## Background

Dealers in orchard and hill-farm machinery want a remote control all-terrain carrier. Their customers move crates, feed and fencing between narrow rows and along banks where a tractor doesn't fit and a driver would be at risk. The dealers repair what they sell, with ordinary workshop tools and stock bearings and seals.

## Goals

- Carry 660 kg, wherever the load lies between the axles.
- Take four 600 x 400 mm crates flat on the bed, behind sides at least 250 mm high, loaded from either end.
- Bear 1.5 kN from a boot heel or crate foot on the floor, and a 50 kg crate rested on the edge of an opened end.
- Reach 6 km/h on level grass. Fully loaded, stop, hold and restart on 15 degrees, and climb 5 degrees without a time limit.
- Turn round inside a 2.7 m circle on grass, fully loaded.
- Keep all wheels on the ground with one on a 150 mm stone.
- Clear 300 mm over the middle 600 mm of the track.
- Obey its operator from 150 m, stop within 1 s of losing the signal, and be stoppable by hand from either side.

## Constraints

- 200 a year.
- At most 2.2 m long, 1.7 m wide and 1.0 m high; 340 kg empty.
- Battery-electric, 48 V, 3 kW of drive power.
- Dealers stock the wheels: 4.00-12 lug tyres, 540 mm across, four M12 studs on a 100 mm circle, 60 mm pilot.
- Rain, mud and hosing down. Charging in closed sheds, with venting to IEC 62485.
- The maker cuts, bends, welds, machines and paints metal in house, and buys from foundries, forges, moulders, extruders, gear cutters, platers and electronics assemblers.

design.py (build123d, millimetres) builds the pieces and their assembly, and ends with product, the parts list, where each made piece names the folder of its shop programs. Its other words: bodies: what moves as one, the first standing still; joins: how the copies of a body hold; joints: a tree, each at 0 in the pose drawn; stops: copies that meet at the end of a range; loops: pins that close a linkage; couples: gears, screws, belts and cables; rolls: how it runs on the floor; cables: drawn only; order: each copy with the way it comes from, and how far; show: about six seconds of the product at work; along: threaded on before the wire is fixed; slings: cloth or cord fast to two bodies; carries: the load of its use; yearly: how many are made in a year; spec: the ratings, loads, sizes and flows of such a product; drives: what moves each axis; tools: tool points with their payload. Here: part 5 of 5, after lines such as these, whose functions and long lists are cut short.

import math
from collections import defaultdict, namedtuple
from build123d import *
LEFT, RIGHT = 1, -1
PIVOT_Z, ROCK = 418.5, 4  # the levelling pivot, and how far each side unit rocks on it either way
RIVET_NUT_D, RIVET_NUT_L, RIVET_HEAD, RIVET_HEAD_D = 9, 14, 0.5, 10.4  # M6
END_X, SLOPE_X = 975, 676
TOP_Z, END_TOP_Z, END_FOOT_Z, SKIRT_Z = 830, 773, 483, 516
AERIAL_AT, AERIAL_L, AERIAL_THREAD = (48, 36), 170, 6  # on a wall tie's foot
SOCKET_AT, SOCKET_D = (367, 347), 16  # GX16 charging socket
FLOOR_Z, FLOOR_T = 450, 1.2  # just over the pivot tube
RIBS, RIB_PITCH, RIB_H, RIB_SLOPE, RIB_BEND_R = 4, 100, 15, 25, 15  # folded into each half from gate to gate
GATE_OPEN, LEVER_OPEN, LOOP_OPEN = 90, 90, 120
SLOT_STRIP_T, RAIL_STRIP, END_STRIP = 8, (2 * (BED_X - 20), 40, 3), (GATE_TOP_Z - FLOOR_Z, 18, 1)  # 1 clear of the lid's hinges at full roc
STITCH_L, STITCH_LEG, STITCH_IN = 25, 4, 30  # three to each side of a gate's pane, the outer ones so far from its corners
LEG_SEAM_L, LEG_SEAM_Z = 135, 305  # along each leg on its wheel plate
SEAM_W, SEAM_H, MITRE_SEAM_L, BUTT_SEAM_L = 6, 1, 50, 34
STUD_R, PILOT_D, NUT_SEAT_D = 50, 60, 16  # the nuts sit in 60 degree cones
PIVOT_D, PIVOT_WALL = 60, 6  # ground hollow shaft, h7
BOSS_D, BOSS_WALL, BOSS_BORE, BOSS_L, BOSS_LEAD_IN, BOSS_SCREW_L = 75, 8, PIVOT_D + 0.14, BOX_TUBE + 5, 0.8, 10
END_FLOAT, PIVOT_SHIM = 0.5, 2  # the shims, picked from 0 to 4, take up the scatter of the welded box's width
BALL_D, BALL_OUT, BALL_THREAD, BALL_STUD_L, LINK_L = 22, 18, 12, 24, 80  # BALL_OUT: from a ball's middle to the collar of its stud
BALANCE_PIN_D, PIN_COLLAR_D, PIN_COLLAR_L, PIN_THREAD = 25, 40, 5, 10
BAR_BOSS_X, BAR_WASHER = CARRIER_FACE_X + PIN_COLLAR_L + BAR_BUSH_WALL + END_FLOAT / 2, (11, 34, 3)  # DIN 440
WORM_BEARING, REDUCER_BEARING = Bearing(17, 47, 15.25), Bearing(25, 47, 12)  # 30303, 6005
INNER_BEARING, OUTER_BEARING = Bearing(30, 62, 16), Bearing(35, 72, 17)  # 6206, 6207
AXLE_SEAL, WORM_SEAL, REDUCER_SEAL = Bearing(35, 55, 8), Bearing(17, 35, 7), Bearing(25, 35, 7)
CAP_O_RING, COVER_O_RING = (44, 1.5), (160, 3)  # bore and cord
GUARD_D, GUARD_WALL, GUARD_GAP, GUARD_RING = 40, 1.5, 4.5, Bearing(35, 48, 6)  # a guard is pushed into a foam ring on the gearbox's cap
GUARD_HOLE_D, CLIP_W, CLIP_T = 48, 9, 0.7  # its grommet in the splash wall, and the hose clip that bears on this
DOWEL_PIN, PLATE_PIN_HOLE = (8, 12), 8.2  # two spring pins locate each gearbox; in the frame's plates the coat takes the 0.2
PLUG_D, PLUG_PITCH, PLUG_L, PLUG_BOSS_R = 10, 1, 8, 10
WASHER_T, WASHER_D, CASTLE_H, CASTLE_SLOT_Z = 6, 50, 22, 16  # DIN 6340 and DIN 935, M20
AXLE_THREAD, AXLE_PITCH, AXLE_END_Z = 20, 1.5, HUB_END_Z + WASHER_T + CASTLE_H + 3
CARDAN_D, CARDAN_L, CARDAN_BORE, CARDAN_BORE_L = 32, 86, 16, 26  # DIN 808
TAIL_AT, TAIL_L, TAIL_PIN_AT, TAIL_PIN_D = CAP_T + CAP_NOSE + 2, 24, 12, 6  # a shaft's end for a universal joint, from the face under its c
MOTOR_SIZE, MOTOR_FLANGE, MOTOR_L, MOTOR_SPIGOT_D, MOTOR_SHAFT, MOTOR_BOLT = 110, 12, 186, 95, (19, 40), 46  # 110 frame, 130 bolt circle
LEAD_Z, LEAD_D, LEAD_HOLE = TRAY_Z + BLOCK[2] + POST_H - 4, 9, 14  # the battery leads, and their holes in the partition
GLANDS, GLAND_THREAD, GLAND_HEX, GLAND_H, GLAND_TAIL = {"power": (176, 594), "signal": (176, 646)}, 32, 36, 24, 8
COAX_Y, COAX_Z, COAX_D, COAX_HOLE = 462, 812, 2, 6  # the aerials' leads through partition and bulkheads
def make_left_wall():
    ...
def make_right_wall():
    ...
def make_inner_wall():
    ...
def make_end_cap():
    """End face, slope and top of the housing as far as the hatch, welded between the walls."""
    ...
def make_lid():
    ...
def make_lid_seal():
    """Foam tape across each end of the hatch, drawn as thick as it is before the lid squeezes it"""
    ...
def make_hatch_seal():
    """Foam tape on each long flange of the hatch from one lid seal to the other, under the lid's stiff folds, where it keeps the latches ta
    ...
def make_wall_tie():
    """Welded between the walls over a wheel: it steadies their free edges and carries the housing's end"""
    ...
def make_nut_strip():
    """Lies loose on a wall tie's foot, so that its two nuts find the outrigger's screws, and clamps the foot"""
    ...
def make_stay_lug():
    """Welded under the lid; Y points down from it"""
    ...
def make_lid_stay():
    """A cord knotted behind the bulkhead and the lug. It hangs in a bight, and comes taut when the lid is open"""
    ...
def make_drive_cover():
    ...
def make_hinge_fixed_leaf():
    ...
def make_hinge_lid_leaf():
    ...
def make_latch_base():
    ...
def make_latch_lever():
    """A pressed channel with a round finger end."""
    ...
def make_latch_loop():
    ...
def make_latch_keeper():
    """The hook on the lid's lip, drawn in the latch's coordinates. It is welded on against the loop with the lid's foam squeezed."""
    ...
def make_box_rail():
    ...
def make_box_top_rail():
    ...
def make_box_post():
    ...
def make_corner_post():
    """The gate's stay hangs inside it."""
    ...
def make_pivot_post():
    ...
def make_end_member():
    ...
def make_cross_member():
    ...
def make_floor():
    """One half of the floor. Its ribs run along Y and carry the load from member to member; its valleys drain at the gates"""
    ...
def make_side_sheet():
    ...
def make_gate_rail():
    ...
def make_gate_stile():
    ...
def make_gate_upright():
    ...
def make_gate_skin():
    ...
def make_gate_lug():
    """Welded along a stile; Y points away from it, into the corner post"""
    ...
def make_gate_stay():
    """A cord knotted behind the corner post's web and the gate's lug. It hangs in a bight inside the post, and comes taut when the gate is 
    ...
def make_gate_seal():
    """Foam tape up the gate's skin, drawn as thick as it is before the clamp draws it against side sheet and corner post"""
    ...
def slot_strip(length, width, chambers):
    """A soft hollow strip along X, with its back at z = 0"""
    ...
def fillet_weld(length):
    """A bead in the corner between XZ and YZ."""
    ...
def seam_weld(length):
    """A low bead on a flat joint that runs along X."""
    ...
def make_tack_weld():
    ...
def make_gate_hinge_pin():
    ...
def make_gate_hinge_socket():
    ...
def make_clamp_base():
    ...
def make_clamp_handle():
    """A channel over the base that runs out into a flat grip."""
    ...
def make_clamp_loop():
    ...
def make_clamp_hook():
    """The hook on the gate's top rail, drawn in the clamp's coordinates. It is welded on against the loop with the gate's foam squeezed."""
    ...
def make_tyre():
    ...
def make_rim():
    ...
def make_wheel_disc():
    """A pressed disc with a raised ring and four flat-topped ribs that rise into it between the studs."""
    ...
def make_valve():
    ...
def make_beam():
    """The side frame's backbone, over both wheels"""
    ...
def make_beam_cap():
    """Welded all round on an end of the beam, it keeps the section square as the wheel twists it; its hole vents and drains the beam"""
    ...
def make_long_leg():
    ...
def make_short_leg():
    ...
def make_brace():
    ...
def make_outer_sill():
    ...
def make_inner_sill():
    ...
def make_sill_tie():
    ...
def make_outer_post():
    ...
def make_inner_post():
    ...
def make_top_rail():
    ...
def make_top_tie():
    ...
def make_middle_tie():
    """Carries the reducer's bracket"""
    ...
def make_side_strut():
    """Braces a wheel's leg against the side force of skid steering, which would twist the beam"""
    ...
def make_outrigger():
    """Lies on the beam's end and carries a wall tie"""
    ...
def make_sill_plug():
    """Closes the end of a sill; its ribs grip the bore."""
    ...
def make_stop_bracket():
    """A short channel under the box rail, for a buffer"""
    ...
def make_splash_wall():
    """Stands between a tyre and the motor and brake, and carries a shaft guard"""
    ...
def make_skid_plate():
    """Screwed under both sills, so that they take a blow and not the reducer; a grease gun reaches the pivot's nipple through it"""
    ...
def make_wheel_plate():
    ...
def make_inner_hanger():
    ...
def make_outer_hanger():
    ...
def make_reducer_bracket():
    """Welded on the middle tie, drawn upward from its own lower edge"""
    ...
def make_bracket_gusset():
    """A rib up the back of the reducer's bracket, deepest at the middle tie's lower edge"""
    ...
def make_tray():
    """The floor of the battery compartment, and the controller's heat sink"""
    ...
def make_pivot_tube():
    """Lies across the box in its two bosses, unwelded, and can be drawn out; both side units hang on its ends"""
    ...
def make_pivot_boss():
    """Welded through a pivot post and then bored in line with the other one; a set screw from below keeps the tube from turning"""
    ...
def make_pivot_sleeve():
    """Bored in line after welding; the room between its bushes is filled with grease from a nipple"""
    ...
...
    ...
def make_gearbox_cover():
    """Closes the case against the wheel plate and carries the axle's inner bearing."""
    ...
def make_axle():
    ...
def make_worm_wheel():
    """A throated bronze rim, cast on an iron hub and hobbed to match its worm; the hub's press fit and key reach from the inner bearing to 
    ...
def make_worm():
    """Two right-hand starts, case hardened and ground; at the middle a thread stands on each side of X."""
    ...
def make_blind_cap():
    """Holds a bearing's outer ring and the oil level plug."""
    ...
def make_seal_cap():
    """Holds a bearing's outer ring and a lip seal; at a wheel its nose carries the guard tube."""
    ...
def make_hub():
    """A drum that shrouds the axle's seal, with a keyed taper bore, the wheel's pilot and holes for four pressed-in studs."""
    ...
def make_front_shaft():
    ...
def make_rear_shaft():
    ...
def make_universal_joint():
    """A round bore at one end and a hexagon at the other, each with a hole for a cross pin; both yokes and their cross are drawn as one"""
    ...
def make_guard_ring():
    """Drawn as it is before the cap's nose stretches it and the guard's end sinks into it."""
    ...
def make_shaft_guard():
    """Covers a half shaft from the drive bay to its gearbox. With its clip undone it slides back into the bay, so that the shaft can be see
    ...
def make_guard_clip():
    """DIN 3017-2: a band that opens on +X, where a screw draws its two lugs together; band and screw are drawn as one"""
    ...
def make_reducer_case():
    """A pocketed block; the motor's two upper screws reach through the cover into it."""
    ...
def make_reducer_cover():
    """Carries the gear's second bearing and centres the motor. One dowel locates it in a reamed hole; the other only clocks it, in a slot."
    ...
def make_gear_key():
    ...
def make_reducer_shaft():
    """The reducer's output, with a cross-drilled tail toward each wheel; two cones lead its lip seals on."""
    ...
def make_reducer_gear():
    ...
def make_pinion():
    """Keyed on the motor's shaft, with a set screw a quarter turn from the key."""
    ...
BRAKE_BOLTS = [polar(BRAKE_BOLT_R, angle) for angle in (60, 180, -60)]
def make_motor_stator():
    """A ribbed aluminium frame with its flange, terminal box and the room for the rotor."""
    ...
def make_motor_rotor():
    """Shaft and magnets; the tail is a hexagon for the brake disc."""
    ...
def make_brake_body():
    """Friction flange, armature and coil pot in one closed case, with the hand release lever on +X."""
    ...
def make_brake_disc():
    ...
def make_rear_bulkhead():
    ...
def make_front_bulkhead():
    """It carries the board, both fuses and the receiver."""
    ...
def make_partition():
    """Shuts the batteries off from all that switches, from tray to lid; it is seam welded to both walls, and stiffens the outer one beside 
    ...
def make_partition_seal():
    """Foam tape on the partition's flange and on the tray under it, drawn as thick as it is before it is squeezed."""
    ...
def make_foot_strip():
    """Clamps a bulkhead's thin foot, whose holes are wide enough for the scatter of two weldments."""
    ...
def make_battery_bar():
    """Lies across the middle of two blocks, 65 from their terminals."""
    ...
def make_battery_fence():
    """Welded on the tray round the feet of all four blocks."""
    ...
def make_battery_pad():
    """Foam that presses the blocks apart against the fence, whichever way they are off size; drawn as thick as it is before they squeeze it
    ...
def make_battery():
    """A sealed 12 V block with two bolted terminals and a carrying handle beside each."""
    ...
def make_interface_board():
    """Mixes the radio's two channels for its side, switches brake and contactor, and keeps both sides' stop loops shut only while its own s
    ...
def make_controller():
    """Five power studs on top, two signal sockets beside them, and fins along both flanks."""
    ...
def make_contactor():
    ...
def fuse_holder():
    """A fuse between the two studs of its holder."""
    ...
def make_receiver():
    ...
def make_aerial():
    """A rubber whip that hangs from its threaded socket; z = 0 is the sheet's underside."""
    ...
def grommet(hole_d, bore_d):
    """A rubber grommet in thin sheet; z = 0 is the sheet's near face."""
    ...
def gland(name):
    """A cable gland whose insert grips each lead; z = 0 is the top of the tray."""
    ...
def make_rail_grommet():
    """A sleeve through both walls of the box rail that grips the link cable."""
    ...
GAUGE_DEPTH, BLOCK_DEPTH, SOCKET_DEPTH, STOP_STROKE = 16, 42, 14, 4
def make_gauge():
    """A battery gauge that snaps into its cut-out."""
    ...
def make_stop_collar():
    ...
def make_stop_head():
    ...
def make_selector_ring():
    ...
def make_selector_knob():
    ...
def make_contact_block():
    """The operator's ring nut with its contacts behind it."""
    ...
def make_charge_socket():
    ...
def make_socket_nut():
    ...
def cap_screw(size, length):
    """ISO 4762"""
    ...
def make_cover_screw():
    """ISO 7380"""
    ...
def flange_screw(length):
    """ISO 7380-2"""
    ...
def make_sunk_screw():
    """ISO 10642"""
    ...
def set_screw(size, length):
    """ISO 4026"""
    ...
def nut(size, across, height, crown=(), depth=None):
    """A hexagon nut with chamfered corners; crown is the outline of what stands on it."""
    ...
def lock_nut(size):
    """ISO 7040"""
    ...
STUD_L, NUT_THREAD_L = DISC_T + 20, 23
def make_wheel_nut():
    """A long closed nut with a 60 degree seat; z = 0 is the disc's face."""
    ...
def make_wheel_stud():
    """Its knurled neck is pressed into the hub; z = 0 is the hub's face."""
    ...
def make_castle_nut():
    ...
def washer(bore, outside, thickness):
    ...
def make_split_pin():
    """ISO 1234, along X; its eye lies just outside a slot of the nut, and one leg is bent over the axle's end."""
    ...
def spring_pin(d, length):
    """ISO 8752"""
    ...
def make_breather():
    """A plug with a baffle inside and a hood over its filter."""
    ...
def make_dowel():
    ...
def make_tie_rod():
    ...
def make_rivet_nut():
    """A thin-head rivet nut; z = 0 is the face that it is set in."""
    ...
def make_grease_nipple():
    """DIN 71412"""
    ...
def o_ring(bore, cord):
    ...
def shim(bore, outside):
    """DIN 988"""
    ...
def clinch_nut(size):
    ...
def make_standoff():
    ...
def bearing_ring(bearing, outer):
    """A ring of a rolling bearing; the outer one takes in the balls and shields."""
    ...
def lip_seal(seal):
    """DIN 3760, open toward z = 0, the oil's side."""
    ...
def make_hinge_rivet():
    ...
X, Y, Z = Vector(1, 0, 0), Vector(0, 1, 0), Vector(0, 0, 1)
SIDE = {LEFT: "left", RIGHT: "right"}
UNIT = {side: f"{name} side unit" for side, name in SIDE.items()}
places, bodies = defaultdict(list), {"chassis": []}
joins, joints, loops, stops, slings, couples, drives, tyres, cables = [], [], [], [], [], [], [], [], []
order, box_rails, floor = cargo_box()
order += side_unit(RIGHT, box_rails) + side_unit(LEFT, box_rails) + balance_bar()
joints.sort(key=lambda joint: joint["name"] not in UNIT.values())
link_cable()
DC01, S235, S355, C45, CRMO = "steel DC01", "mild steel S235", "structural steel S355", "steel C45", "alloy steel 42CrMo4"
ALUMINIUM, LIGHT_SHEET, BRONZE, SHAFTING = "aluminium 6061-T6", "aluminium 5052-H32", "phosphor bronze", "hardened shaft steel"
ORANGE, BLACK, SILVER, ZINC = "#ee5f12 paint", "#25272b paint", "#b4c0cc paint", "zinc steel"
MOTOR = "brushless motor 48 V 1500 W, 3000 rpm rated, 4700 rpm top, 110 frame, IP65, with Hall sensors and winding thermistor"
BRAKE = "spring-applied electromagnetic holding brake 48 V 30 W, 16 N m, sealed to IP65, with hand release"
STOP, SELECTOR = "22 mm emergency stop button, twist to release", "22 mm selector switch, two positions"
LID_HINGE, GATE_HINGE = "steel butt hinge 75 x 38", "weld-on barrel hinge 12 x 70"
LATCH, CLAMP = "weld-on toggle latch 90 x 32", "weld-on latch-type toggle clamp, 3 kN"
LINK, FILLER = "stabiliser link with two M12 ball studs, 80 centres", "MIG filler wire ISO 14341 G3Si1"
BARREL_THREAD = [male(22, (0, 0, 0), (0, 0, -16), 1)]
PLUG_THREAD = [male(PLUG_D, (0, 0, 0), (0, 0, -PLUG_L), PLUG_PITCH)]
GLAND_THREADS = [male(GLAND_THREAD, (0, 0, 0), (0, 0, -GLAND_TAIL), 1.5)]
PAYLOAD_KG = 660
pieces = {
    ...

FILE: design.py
    "Ball stud": {"bought": LINK, "finish": ZINC, "material": CRMO, "threads": [male(BALL_THREAD, (0, 0, BALL_OUT), (0, 0, BALL_OUT + BALL_STUD_L))]},
    "Balance bush": {"bought": "flanged wrapped bush ISO 3547, 25 x 28 x 16.5, PTFE lined", "finish": "bronze", "material": BRONZE},
    "Motor stator": {"bought": MOTOR, "finish": BLACK, "grams": 4900, "threads": [female(5, (x, y, MOTOR_L), (x, y, MOTOR_L - 10)) for x, y in BRAKE_BOLTS]},
    "Motor rotor": {"bought": MOTOR, "finish": "steel", "grams": 2400},
    "Brake body": {"bought": BRAKE, "finish": BLACK, "grams": 2900},
    "Brake disc": {"bought": BRAKE, "finish": "dark grey plastic", "grams": 110},
    "Battery": {"bought": "sealed lithium iron phosphate battery 12.8 V 45 Ah, 100 A, in a 6-EVF-45 case with carrying handles, with its own protection circuit for four in series",
                "finish": "#2f6f4a plastic", "grams": 5500},
    "Controller": {"bought": "four-quadrant brushless motor controller 48 V, 60 A steady, 120 A peak, 90 A battery limit, with Hall and thermistor inputs, speed loop, "
                             "regenerative braking, field weakening, fault and tacho outputs", "finish": "aluminium", "grams": 950},
    "Contactor": {"bought": "sealed DC contactor 100 A, 48 V 0.2 A coil", "finish": "black plastic", "grams": 320},
    "Main fuse": {"bought": "MIDI fuse 100 A 58 V in its holder", "finish": "black plastic", "grams": 55},
    "Charge fuse": {"bought": "blade fuse 5 A 58 V in a holder with two studs", "finish": "black plastic", "grams": 40},
    "Receiver": {"bought": "2.4 GHz radio receiver 5 V, 200 m, with failsafe and two aerial sockets", "finish": "dark grey plastic", "grams": 20},
    "Aerial": {"bought": "2.4 GHz panel whip aerial, 170 long, with its coaxial lead", "finish": "black rubber", "grams": 25, "threads": [male(AERIAL_THREAD, (0, 0, 0), (0, 0, 10), 0.75)]},
    "Aerial nut": {"bought": "ISO4035 M6x0.75"},
    "Coax grommet": {"bought": "rubber grommet for a 6 hole and a 2 cable", "finish": "black rubber", "material": "rubber EPDM"},
    "Blind grommet": {"bought": "blind rubber grommet for a 6 hole", "finish": "black rubber", "material": "rubber EPDM"},
    "Lead grommet": {"bought": "rubber grommet for a 14 hole and a 9 cable", "finish": "black rubber", "material": "rubber EPDM"},
    "Guard grommet": {"bought": "rubber grommet for a 48 hole and a 40 tube", "finish": "black rubber", "material": "rubber EPDM"},
    "Guard clip": {"bought": "band clip with lugs and screw DIN 3017-2, 40 x 9", "finish": "stainless steel", "material": "stainless steel 304", "flexible": True},
    "Gauge": {"bought": "battery gauge 8 to 70 V, snap-in, 58.5 x 28.5 cut-out", "finish": "#23262e plastic", "material": "ABS", "grams": 22},
    "Stop collar": {"bought": STOP, "finish": "#e8b21a plastic", "grams": 15, "threads": BARREL_THREAD},
    "Stop head": {"bought": STOP, "finish": "#d01f28 plastic", "grams": 12},
    "Selector ring": {"bought": SELECTOR, "finish": "chrome", "grams": 25, "threads": BARREL_THREAD},
    "Selector knob": {"bought": SELECTOR, "finish": "black plastic", "grams": 7},
    "Contact block": {"bought": "contact block with ring nut for a 22 mm operator, two contacts, 60 V 6 A", "finish": "black plastic", "grams": 28, "threads": [female(22, (0, 0, 0), (0, 0, -17), 1)]},
    "Charge socket": {"bought": "GX16 panel socket with female contacts, 2 poles, 7 A", "finish": "nickel", "grams": 10, "threads": [male(SOCKET_D, (0, 0, 0), (0, 0, -SOCKET_DEPTH), 1)]},
    "Socket nut": {"bought": "panel nut M16 x 1", "finish": "nickel", "grams": 3, "threads": [female(SOCKET_D, (0, 0, 0), (0, 0, 3), 1)]},
    "Power gland": {"bought": "cable gland M32 x 1.5 with a 3 x 7 insert", "finish": "black plastic", "material": "PA6", "threads": GLAND_THREADS},
    "Signal gland": {"bought": "cable gland M32 x 1.5 with a five-way insert", "finish": "black plastic", "material": "PA6", "threads": GLAND_THREADS},
    "Gland nut": {"bought": "gland lock nut M32 x 1.5", "finish": "black plastic", "material": "PA6", "threads": [female(GLAND_THREAD, (0, 0, 0), (0, 0, 5), 1.5)]},
    "Rail grommet": {"bought": "rubber sleeve grommet for a 14 hole and a 6 cable, 34 long", "finish": "black rubber", "material": "rubber EPDM"},
    "Lid stay": {"bought": "braided polyester cord 3 mm, knotted at both ends", "finish": "black fabric", "material": "polyester cord", "grams": 3},
    "Gate stay": {"bought": "braided polyester cord 5 mm, 5 kN, knotted at both ends", "finish": "black fabric", "material": "polyester cord", "grams": 11},
    "Partition seal": {"bought": "self-adhesive EPDM foam tape 9 x 5", "finish": "black foam", "material": "foam"},
    "Gate seal": {"bought": "self-adhesive EPDM foam tape 6 x 1.5", "finish": "black foam", "material": "foam"},
    "Rail strip": {"bought": "self-adhesive hollow EPDM strip 40 x 8 with three chambers and 1 mm walls", "finish": "black rubber", "material": "rubber EPDM"},
    "End strip": {"bought": "self-adhesive hollow EPDM strip 18 x 8 with 1 mm walls", "finish": "black rubber", "material": "rubber EPDM"},
    "Lid seal": {"bought": "self-adhesive EPDM foam tape 9 x 2", "finish": "black foam", "material": "foam"},
    "Hatch seal": {"bought": "self-adhesive EPDM foam tape 5 x 2", "finish": "black foam", "material": "foam"},
    "Battery pad": {"bought": "self-adhesive EPDM foam pad 60 x 60 x 15", "finish": "black foam", "material": "foam"},
    "Guard ring": {"bought": "EPDM foam washer 35 x 48 x 6", "finish": "black foam", "material": "foam"},
    "Sill plug": {"bought": "ribbed tube plug 30 x 30", "finish": "black plastic", "material": "LDPE"},
    "Stitch weld": {"bought": f"{FILLER}, laid as a fillet 25 long", "finish": BLACK, "material": S235},
    "Leg weld": {"bought": f"{FILLER}, laid as a fillet 135 long", "finish": BLACK, "material": S235},
    "Mitre weld": {"bought": f"{FILLER}, laid as a seam 50 long", "finish": BLACK, "material": S235},
    "Butt weld": {"bought": f"{FILLER}, laid as a seam 34 long", "finish": BLACK, "material": S235},

    "Tack weld": {"bought": f"{FILLER}, laid as a tack", "finish": BLACK, "material": S235},
    "Buffer": {"bought": "rubber buffer 30 x 45 with an M8 stud", "finish": "black rubber", "material": "rubber NR", "grams": 55, "threads": [male(8, (0, 0, 0), (0, 0, -20))]},
    "Hinge fixed leaf": {"bought": LID_HINGE, "finish": ORANGE, "material": DC01},
    "Hinge lid leaf": {"bought": LID_HINGE, "finish": ORANGE, "material": DC01},
    "Latch base": {"bought": LATCH, "finish": ORANGE, "material": DC01},
    "Latch lever": {"bought": LATCH, "finish": ORANGE, "material": DC01},
    "Latch loop": {"bought": LATCH, "finish": ORANGE, "material": DC01},
    "Latch keeper": {"bought": "weld-on keeper for a toggle latch", "finish": ORANGE, "material": DC01},
    "Gate hinge pin": {"bought": GATE_HINGE, "finish": BLACK, "material": S235},
    "Gate hinge socket": {"bought": GATE_HINGE, "finish": BLACK, "material": S235},
    "Clamp base": {"bought": CLAMP, "finish": BLACK, "material": S235},
    "Clamp handle": {"bought": CLAMP, "finish": BLACK, "material": S235},
    "Clamp loop": {"bought": CLAMP, "finish": BLACK, "material": S235},
    "Clamp hook": {"bought": "weld-on hook for a toggle clamp", "finish": BLACK, "material": S235},
    "Worm bearing inner ring": {"bought": "tapered roller bearing 30303, 17 x 47 x 15.25", "finish": "steel", "grams": 45},
    "Worm bearing outer ring": {"bought": "tapered roller bearing 30303, 17 x 47 x 15.25", "finish": "steel", "grams": 85},
    "Reducer bearing inner ring": {"bought": "BEARING 6005", "finish": "steel", "grams": 25},
    "Reducer bearing outer ring": {"bought": "BEARING 6005", "finish": "steel", "grams": 53},
    "Inner bearing inner ring": {"bought": "ball bearing 6206, 30 x 62 x 16", "finish": "steel", "grams": 65},
    "Inner bearing outer ring": {"bought": "ball bearing 6206, 30 x 62 x 16", "finish": "steel", "grams": 135},
    "Outer bearing inner ring": {"bought": "ball bearing 6207, 35 x 72 x 17", "finish": "steel", "grams": 95},
    "Outer bearing outer ring": {"bought": "ball bearing 6207, 35 x 72 x 17", "finish": "steel", "grams": 195},
    "Axle seal": {"bought": "radial shaft seal DIN 3760, 35 x 55 x 8", "finish": "black rubber", "material": "rubber NBR"},
    "Worm seal": {"bought": "radial shaft seal DIN 3760, 17 x 35 x 7", "finish": "black rubber", "material": "rubber NBR"},
    "Reducer seal": {"bought": "radial shaft seal DIN 3760, 25 x 35 x 7", "finish": "black rubber", "material": "rubber NBR"},
    "Cap O-ring": {"bought": "ORING 44x1.5", "material": "rubber NBR"},
    "Cover O-ring": {"bought": "ORING 160x3", "material": "rubber NBR"},
    "Cap shim": {"bought": "shim ring DIN 988, 37 x 47 x 0.5", "finish": "steel", "material": DC01},
    "Axle shim": {"bought": "shim ring DIN 988, 50 x 62 x 0.5", "finish": "steel", "material": DC01},
    "Pivot shim": {"bought": "shim rings DIN 988, 60 x 75, a pack 2 thick", "finish": "steel", "material": DC01},
    "Wheel key": {"bought": "parallel key DIN 6885 A, 10 x 8 x 56", "finish": "steel", "material": C45},
    "Hub key": {"bought": "parallel key DIN 6885 A, 8 x 7 x 36", "finish": "steel", "material": C45},
    "Gear key": {"bought": "parallel key DIN 6885 A, 8 x 7 x 18", "finish": "steel", "material": C45},
    "Motor key": {"bought": "parallel key DIN 6885 A, 6 x 6 x 28", "finish": "steel", "material": C45},
    "Wheel stud": {"bought": "knurled wheel stud M12", "finish": ZINC, "material": "bolt steel 23MnB4", "threads": [male(12, (0, 0, 0), (0, 0, STUD_L))]},
    "Wheel nut": {"bought": "closed wheel nut M12 with a 60 degree seat, 19 across flats", "finish": "chrome", "material": "bolt steel 23MnB4", "threads": [female(12, (0, 0, -2), (0, 0, NUT_THREAD_L))]},
    "Castle nut": {"bought": "castle nut DIN 935, M20 x 1.5", "finish": "#8f7f5c paint", "material": C45, "threads": [female(AXLE_THREAD, (0, 0, 0), (0, 0, CASTLE_H), AXLE_PITCH)]},
    "Axle washer": {"bought": "thick washer DIN 6340, 21 x 50 x 6", "finish": "blackened steel", "material": C45},
    "Balance washer": {"bought": "washer DIN 440, 11 x 34 x 3", "finish": ZINC, "material": S235},
    "Split pin": {"bought": "split pin ISO 1234, 4 x 36", "finish": ZINC, "material": S235, "set": True},
    "Spring pin": {"bought": "spring pin ISO 8752, 6 x 32", "finish": "blackened steel", "material": "spring steel"},
    "Locating pin": {"bought": "spring pin ISO 8752, 8 x 12", "finish": "blackened steel", "material": "spring steel"},
    "Dowel": {"bought": "ISO2338 6x16"},
    "Hinge rivet": {"bought": "RIVET 3x3", "finish": ORANGE},
    "Cover screw": {"bought": "ISO7380 M6x16", "finish": "stainless steel"},
    "Sunk screw": {"bought": "ISO10642 M6x20"},
    "Gearbox screw": {"bought": "ISO4762 M10x30"},
    "Cap screw": {"bought": "ISO4762 M6x16"},
    "Reducer screw": {"bought": "ISO4762 M6x30"},
    "Short motor screw": {"bought": "ISO4762 M8x25"},
    "Long motor screw": {"bought": "ISO4762 M8x40"},
    "Mount screw": {"bought": "ISO4762 M8x16"},
    "Brake screw": {"bought": "ISO4762 M5x50"},
    "Collar bolt": {"bought": "ISO4762 M8x90"},
    "Boss screw": {"bought": "ISO4026 M8x10"},
    "Balance screw": {"bought": "ISO4762 M10x20"},
    "Outrigger screw": {"bought": "flanged button head screw ISO 7380-2, M6 x 10", "finish": ZINC, "material": "bolt steel 23MnB4", "threads": [male(6, (0, 0, 0), (0, 0, -10))]},
    "Skid screw": {"bought": "flanged button head screw ISO 7380-2, M6 x 16", "finish": ZINC, "material": "bolt steel 23MnB4", "threads": [male(6, (0, 0, 0), (0, 0, -16))]},
    "Housing screw": {"bought": "ISO4762 M6x20"},
    "Controller screw": {"bought": "ISO4762 M5x8"},
    "Gear screw": {"bought": "ISO4762 M4x8"},
    "Board screw": {"bought": "ISO4762 M3x8"},
    "Pinion screw": {"bought": "ISO4026 M5x6"},
    "Oil plug": {"bought": "taper screw plug DIN 906, M10 x 1, with sealant", "finish": ZINC, "material": "free-cutting steel 11SMnPb30", "threads": PLUG_THREAD},
    "Breather": {"bought": "gearbox breather plug M10 x 1 taper, with baffle and filter", "finish": "brass", "material": "brass C360", "threads": PLUG_THREAD},
    "Grease nipple": {"bought": "grease nipple DIN 71412, M6", "finish": ZINC, "material": "free-cutting steel 11SMnPb30", "threads": [male(6, (0, 0, 0), (0, 0, -5.5))]},
    "Tie rod": {"bought": "ROD M6x200"},
    "Lock nut M6": {"bought": "ISO7040 M6"},
    "Lock nut M8": {"bought": "ISO7040 M8"},
    "Lock nut M12": {"bought": "ISO7040 M12"},
    "Rivet nut": {"bought": "thin-head rivet nut M6", "finish": ZINC, "material": "cold-heading steel C10C", "threads": [female(6, (0, 0, RIVET_HEAD), (0, 0, -RIVET_NUT_L))]},
    "Clinch nut M4": {"bought": "CLINCH M4"},
    "Clinch nut M5": {"bought": "CLINCH M5"},
    "Clinch nut M6": {"bought": "CLINCH M6"},
    "Standoff": {"bought": "STANDOFF M3x8"},
}


def copies(piece, shape):
    return [place * shape for place in places[piece]]


def unclamped(handle, loop):
    """Both clamps of the front gate, so far open."""
    return {f"front {side} clamp{part}": angle for side in SIDE.values() for part, angle in (("", handle), (" loop", loop))}


if __name__ == "__main__":
    assembly = Compound(children=[
        *copies("Left wall", make_left_wall()),  # Left wall
        *copies("Right wall", make_right_wall()),  # Right wall
        *copies("Inner wall", make_inner_wall()),  # Inner wall
        *copies("End cap", make_end_cap()),  # End cap
        *copies("Front bulkhead", make_front_bulkhead()),  # Front bulkhead
        *copies("Rear bulkhead", make_rear_bulkhead()),  # Rear bulkhead
        *copies("Partition", make_partition()),  # Partition
        *copies("Wall tie", make_wall_tie()),  # Wall tie
        *copies("Lid", make_lid()),  # Lid
        *copies("Stay lug", make_stay_lug()),  # Stay lug
        *copies("Drive cover", make_drive_cover()),  # Drive cover
        *copies("Skid plate", make_skid_plate()),  # Skid plate
        *copies("Splash wall", make_splash_wall()),  # Splash wall
        *copies("Floor", make_floor()),  # Floor
        *copies("Side sheet", make_side_sheet()),  # Side sheet
        *copies("Gate skin", make_gate_skin()),  # Gate skin
        *copies("Tray", make_tray()),  # Tray
        *copies("Box rail", make_box_rail()),  # Box rail
        *copies("Box top rail", make_box_top_rail()),  # Box top rail
        *copies("Box post", make_box_post()),  # Box post
        *copies("Corner post", make_corner_post()),  # Corner post
        *copies("Pivot post", make_pivot_post()),  # Pivot post
        *copies("End member", make_end_member()),  # End member
        *copies("Cross member", make_cross_member()),  # Cross member
        *copies("Pivot boss", make_pivot_boss()),  # Pivot boss
        *copies("Balance carrier", make_balance_carrier()),  # Balance carrier
        *copies("Balance pin", make_balance_pin()),  # Balance pin
        *copies("Balance bar", make_balance_bar()),  # Balance bar
        *copies("Balance boss", make_balance_boss()),  # Balance boss
        *copies("Link lug", make_link_lug()),  # Link lug
        *copies("Gate rail", make_gate_rail()),  # Gate rail
        *copies("Gate stile", make_gate_stile()),  # Gate stile
        *copies("Gate upright", make_gate_upright()),  # Gate upright
        *copies("Gate lug", make_gate_lug()),  # Gate lug
        *copies("Pivot tube", make_pivot_tube()),  # Pivot tube
        *copies("Beam", make_beam()),  # Beam
        *copies("Long leg", make_long_leg()),  # Long leg
        *copies("Short leg", make_short_leg()),  # Short leg
        *copies("Brace", make_brace()),  # Brace
        *copies("Top rail", make_top_rail()),  # Top rail
        *copies("Top tie", make_top_tie()),  # Top tie
        *copies("Middle tie", make_middle_tie()),  # Middle tie
        *copies("Side strut", make_side_strut()),  # Side strut
        *copies("Outrigger", make_outrigger()),  # Outrigger
        *copies("Wheel plate", make_wheel_plate()),  # Wheel plate
        *copies("Inner hanger", make_inner_hanger()),  # Inner hanger
        *copies("Outer hanger", make_outer_hanger()),  # Outer hanger
        *copies("Pivot sleeve", make_pivot_sleeve()),  # Pivot sleeve
        *copies("Outer sill", make_outer_sill()),  # Outer sill
        *copies("Inner sill", make_inner_sill()),  # Inner sill
        *copies("Sill tie", make_sill_tie()),  # Sill tie
        *copies("Outer post", make_outer_post()),  # Outer post
        *copies("Inner post", make_inner_post()),  # Inner post
        *copies("Stop bracket", make_stop_bracket()),  # Stop bracket
        *copies("Reducer bracket", make_reducer_bracket()),  # Reducer bracket
        *copies("Bracket gusset", make_bracket_gusset()),  # Bracket gusset
        *copies("Battery fence", make_battery_fence()),  # Battery fence
        *copies("Shaft guard", make_shaft_guard()),  # Shaft guard
        *copies("Pivot collar", make_pivot_collar()),  # Pivot collar
        *copies("Battery bar", make_battery_bar()),  # Battery bar
        *copies("Foot strip", make_foot_strip()),  # Foot strip
        *copies("Nut strip", make_nut_strip()),  # Nut strip
        *copies("Pivot bush", make_pivot_bush()),  # Pivot bush
        *copies("Gearbox case", make_gearbox_case()),  # Gearbox case
        *copies("Gearbox cover", make_gearbox_cover()),  # Gearbox cover
        *copies("Blind cap", make_blind_cap()),  # Blind cap
        *copies("Seal cap", make_seal_cap()),  # Seal cap
        *copies("Reducer case", make_reducer_case()),  # Reducer case
        *copies("Reducer cover", make_reducer_cover()),  # Reducer cover
        *copies("Axle", make_axle()),  # Axle
        *copies("Pinion", make_pinion()),  # Pinion
        *copies("Reducer gear", make_reducer_gear()),  # Reducer gear
        *copies("Reducer shaft", make_reducer_shaft()),  # Reducer shaft
        *copies("Front shaft", make_front_shaft()),  # Front shaft
        *copies("Rear shaft", make_rear_shaft()),  # Rear shaft
        *copies("Hub", make_hub()),  # Hub
        *copies("Beam cap", make_beam_cap()),  # Beam cap
        *copies("Bar stiffener", make_bar_stiffener()),  # Bar stiffener
        *copies("Stiffener cap", make_stiffener_cap()),  # Stiffener cap
        *copies("Interface board", make_interface_board()),  # Interface board
        *copies("Tyre", make_tyre()),  # Tyre
        *copies("Rim", make_rim()),  # Rim
        *copies("Wheel disc", make_wheel_disc()),  # Wheel disc
        *copies("Valve", make_valve()),  # Valve
        *copies("Worm", make_worm()),  # Worm
        *copies("Worm wheel", make_worm_wheel()),  # Worm wheel
        *copies("Universal joint", make_universal_joint()),  # Universal joint
        *copies("Link body", make_link_body()),  # Link body
        *copies("Ball stud", make_ball_stud()),  # Ball stud
        *copies("Balance bush", make_balance_bush()),  # Balance bush
        *copies("Motor stator", make_motor_stator()),  # Motor stator
        *copies("Motor rotor", make_motor_rotor()),  # Motor rotor
        *copies("Brake body", make_brake_body()),  # Brake body
        *copies("Brake disc", make_brake_disc()),  # Brake disc
        *copies("Battery", make_battery()),  # Battery
        *copies("Controller", make_controller()),  # Controller
        *copies("Contactor", make_contactor()),  # Contactor
        *copies("Main fuse", fuse_holder()),  # Main fuse
        *copies("Charge fuse", fuse_holder()),  # Charge fuse
        *copies("Receiver", make_receiver()),  # Receiver
        *copies("Aerial", make_aerial()),  # Aerial
        *copies("Aerial nut", nut(AERIAL_THREAD, 10, 3)),  # Aerial nut
        *copies("Coax grommet", grommet(COAX_HOLE, COAX_D + 0.2)),  # Coax grommet
        *copies("Blind grommet", grommet(COAX_HOLE, 0)),  # Blind grommet
        *copies("Lead grommet", grommet(LEAD_HOLE, LEAD_D + 0.1)),  # Lead grommet
        *copies("Guard grommet", grommet(GUARD_HOLE_D, GUARD_D)),  # Guard grommet
        *copies("Guard clip", make_guard_clip()),  # Guard clip
        *copies("Gauge", make_gauge()),  # Gauge
        *copies("Stop collar", make_stop_collar()),  # Stop collar
        *copies("Stop head", make_stop_head()),  # Stop head
        *copies("Selector ring", make_selector_ring()),  # Selector ring
        *copies("Selector knob", make_selector_knob()),  # Selector knob
        *copies("Contact block", make_contact_block()),  # Contact block
        *copies("Charge socket", make_charge_socket()),  # Charge socket
        *copies("Socket nut", make_socket_nut()),  # Socket nut
        *copies("Power gland", gland("power")),  # Power gland
        *copies("Signal gland", gland("signal")),  # Signal gland
        *copies("Gland nut", nut(GLAND_THREAD, GLAND_HEX, 5)),  # Gland nut
        *copies("Rail grommet", make_rail_grommet()),  # Rail grommet
        *copies("Lid stay", make_lid_stay()),  # Lid stay
        *copies("Gate stay", make_gate_stay()),  # Gate stay
        *copies("Partition seal", make_partition_seal()),  # Partition seal
        *copies("Gate seal", make_gate_seal()),  # Gate seal
        *copies("Rail strip", slot_strip(*RAIL_STRIP)),  # Rail strip
        *copies("End strip", slot_strip(*END_STRIP)),  # End strip
        *copies("Lid seal", make_lid_seal()),  # Lid seal
        *copies("Hatch seal", make_hatch_seal()),  # Hatch seal
        *copies("Battery pad", make_battery_pad()),  # Battery pad
        *copies("Guard ring", make_guard_ring()),  # Guard ring
        *copies("Sill plug", make_sill_plug()),  # Sill plug
        *copies("Stitch weld", fillet_weld(STITCH_L)),  # Stitch weld
        *copies("Leg weld", fillet_weld(LEG_SEAM_L)),  # Leg weld
        *copies("Mitre weld", seam_weld(MITRE_SEAM_L)),  # Mitre weld
        *copies("Butt weld", seam_weld(BUTT_SEAM_L)),  # Butt weld
        *copies("Tack weld", make_tack_weld()),  # Tack weld
        *copies("Buffer", make_buffer()),  # Buffer
        *copies("Hinge fixed leaf", make_hinge_fixed_leaf()),  # Hinge fixed leaf
        *copies("Hinge lid leaf", make_hinge_lid_leaf()),  # Hinge lid leaf
        *copies("Latch base", make_latch_base()),  # Latch base
        *copies("Latch lever", make_latch_lever()),  # Latch lever
        *copies("Latch loop", make_latch_loop()),  # Latch loop
        *copies("Latch keeper", make_latch_keeper()),  # Latch keeper
        *copies("Gate hinge pin", make_gate_hinge_pin()),  # Gate hinge pin
        *copies("Gate hinge socket", make_gate_hinge_socket()),  # Gate hinge socket
        *copies("Clamp base", make_clamp_base()),  # Clamp base
        *copies("Clamp handle", make_clamp_handle()),  # Clamp handle
        *copies("Clamp loop", make_clamp_loop()),  # Clamp loop
        *copies("Clamp hook", make_clamp_hook()),  # Clamp hook
        *copies("Worm bearing inner ring", bearing_ring(WORM_BEARING, outer=False)),  # Worm bearing inner ring
        *copies("Worm bearing outer ring", bearing_ring(WORM_BEARING, outer=True)),  # Worm bearing outer ring
        *copies("Reducer bearing inner ring", bearing_ring(REDUCER_BEARING, outer=False)),  # Reducer bearing inner ring
        *copies("Reducer bearing outer ring", bearing_ring(REDUCER_BEARING, outer=True)),  # Reducer bearing outer ring
        *copies("Inner bearing inner ring", bearing_ring(INNER_BEARING, outer=False)),  # Inner bearing inner ring
        *copies("Inner bearing outer ring", bearing_ring(INNER_BEARING, outer=True)),  # Inner bearing outer ring
        *copies("Outer bearing inner ring", bearing_ring(OUTER_BEARING, outer=False)),  # Outer bearing inner ring
        *copies("Outer bearing outer ring", bearing_ring(OUTER_BEARING, outer=True)),  # Outer bearing outer ring
        *copies("Axle seal", lip_seal(AXLE_SEAL)),  # Axle seal
        *copies("Worm seal", lip_seal(WORM_SEAL)),  # Worm seal
        *copies("Reducer seal", lip_seal(REDUCER_SEAL)),  # Reducer seal
        *copies("Cap O-ring", o_ring(*CAP_O_RING)),  # Cap O-ring
        *copies("Cover O-ring", o_ring(*COVER_O_RING)),  # Cover O-ring
        *copies("Cap shim", shim(37, WORM_BEARING.outside)),  # Cap shim
        *copies("Axle shim", shim(50, INNER_BEARING.outside)),  # Axle shim
        *copies("Pivot shim", washer(PIVOT_D + 0.1, 75, PIVOT_SHIM)),  # Pivot shim
        *copies("Wheel key", make_wheel_key()),  # Wheel key
        *copies("Hub key", make_hub_key()),  # Hub key
        *copies("Gear key", make_gear_key()),  # Gear key
        *copies("Motor key", make_motor_key()),  # Motor key
        *copies("Wheel stud", make_wheel_stud()),  # Wheel stud
        *copies("Wheel nut", make_wheel_nut()),  # Wheel nut
        *copies("Castle nut", make_castle_nut()),  # Castle nut
        *copies("Axle washer", washer(AXLE_THREAD + 1, WASHER_D, WASHER_T)),  # Axle washer
        *copies("Balance washer", washer(*BAR_WASHER)),  # Balance washer
        *copies("Split pin", make_split_pin()),  # Split pin
        *copies("Spring pin", spring_pin(TAIL_PIN_D, CARDAN_D)),  # Spring pin
        *copies("Locating pin", spring_pin(*DOWEL_PIN)),  # Locating pin
        *copies("Dowel", make_dowel()),  # Dowel
        *copies("Hinge rivet", make_hinge_rivet()),  # Hinge rivet
        *copies("Cover screw", make_cover_screw()),  # Cover screw
        *copies("Sunk screw", make_sunk_screw()),  # Sunk screw
        *copies("Gearbox screw", cap_screw(10, 30)),  # Gearbox screw
        *copies("Cap screw", cap_screw(6, 16)),  # Cap screw
        *copies("Reducer screw", cap_screw(6, 30)),  # Reducer screw
        *copies("Short motor screw", cap_screw(8, 25)),  # Short motor screw
        *copies("Long motor screw", cap_screw(8, 40)),  # Long motor screw
        *copies("Mount screw", cap_screw(8, 16)),  # Mount screw
        *copies("Brake screw", cap_screw(5, 50)),  # Brake screw
        *copies("Collar bolt", cap_screw(8, 90)),  # Collar bolt
        *copies("Boss screw", set_screw(8, BOSS_SCREW_L)),  # Boss screw
        *copies("Balance screw", cap_screw(PIN_THREAD, 20)),  # Balance screw
        *copies("Outrigger screw", flange_screw(10)),  # Outrigger screw
        *copies("Skid screw", flange_screw(16)),  # Skid screw
        *copies("Housing screw", cap_screw(6, 20)),  # Housing screw
        *copies("Controller screw", cap_screw(5, 8)),  # Controller screw
        *copies("Gear screw", cap_screw(4, 8)),  # Gear screw
        *copies("Board screw", cap_screw(3, 8)),  # Board screw
        *copies("Pinion screw", set_screw(5, 6)),  # Pinion screw
        *copies("Oil plug", set_screw(PLUG_D, PLUG_L)),  # Oil plug
        *copies("Breather", make_breather()),  # Breather
        *copies("Grease nipple", make_grease_nipple()),  # Grease nipple
        *copies("Tie rod", make_tie_rod()),  # Tie rod
        *copies("Lock nut M6", lock_nut(6)),  # Lock nut M6
        *copies("Lock nut M8", lock_nut(8)),  # Lock nut M8
        *copies("Lock nut M12", lock_nut(BALL_THREAD)),  # Lock nut M12
        *copies("Rivet nut", make_rivet_nut()),  # Rivet nut
        *copies("Clinch nut M4", clinch_nut(4)),  # Clinch nut M4
        *copies("Clinch nut M5", clinch_nut(5)),  # Clinch nut M5
        *copies("Clinch nut M6", clinch_nut(6)),  # Clinch nut M6
        *copies("Standoff", make_standoff()),  # Standoff
    ])

product = {
    "name": "Remote control all-terrain carrier",
    "yearly": 200,
    "pieces": pieces,
    "bodies": bodies,
    "joins": joins,
    "joints": joints,
    "loops": loops,
    "stops": stops,
    "slings": slings,
    "couples": couples,
    "drives": drives,
    "rolls": {"along": X, "wheels": tyres},
    "tools": [{"on": floor[LEFT], "at": (0, 0, FLOOR_Z + RIB_H + FLOOR_T), "payload_kg": PAYLOAD_KG}],
    "carries": [{"on": list(floor.values()), "newtons": round(PAYLOAD_KG * 9.81)}],
    "cables": cables,
    "order": order,
    "show": [
        {"move": {"roll": -500}, "seconds": 1},
        {"move": {"roll": 100, UNIT[LEFT]: -ROCK / 2}, "seconds": 0.8, "steady": True},
        {"move": {"roll": 800, UNIT[LEFT]: ROCK / 2}, "seconds": 1, "steady": True},
        {"move": {"roll": 1400, UNIT[LEFT]: 0}, "seconds": 1},
        {"move": unclamped(45, 33), "seconds": 0.3, "steady": True},
        {"move": unclamped(LEVER_OPEN, LOOP_OPEN), "seconds": 0.3, "steady": True},
        {"move": {"front gate": GATE_OPEN}, "seconds": 1.5},
    ],
    "spec": {"size": [2 * END_X, 1500, TOP_Z], "grams": 340000, "volts": 48, "watts": 3000, "mates": [["Hub-1", f"PCD {2 * STUD_R}"]]},
}
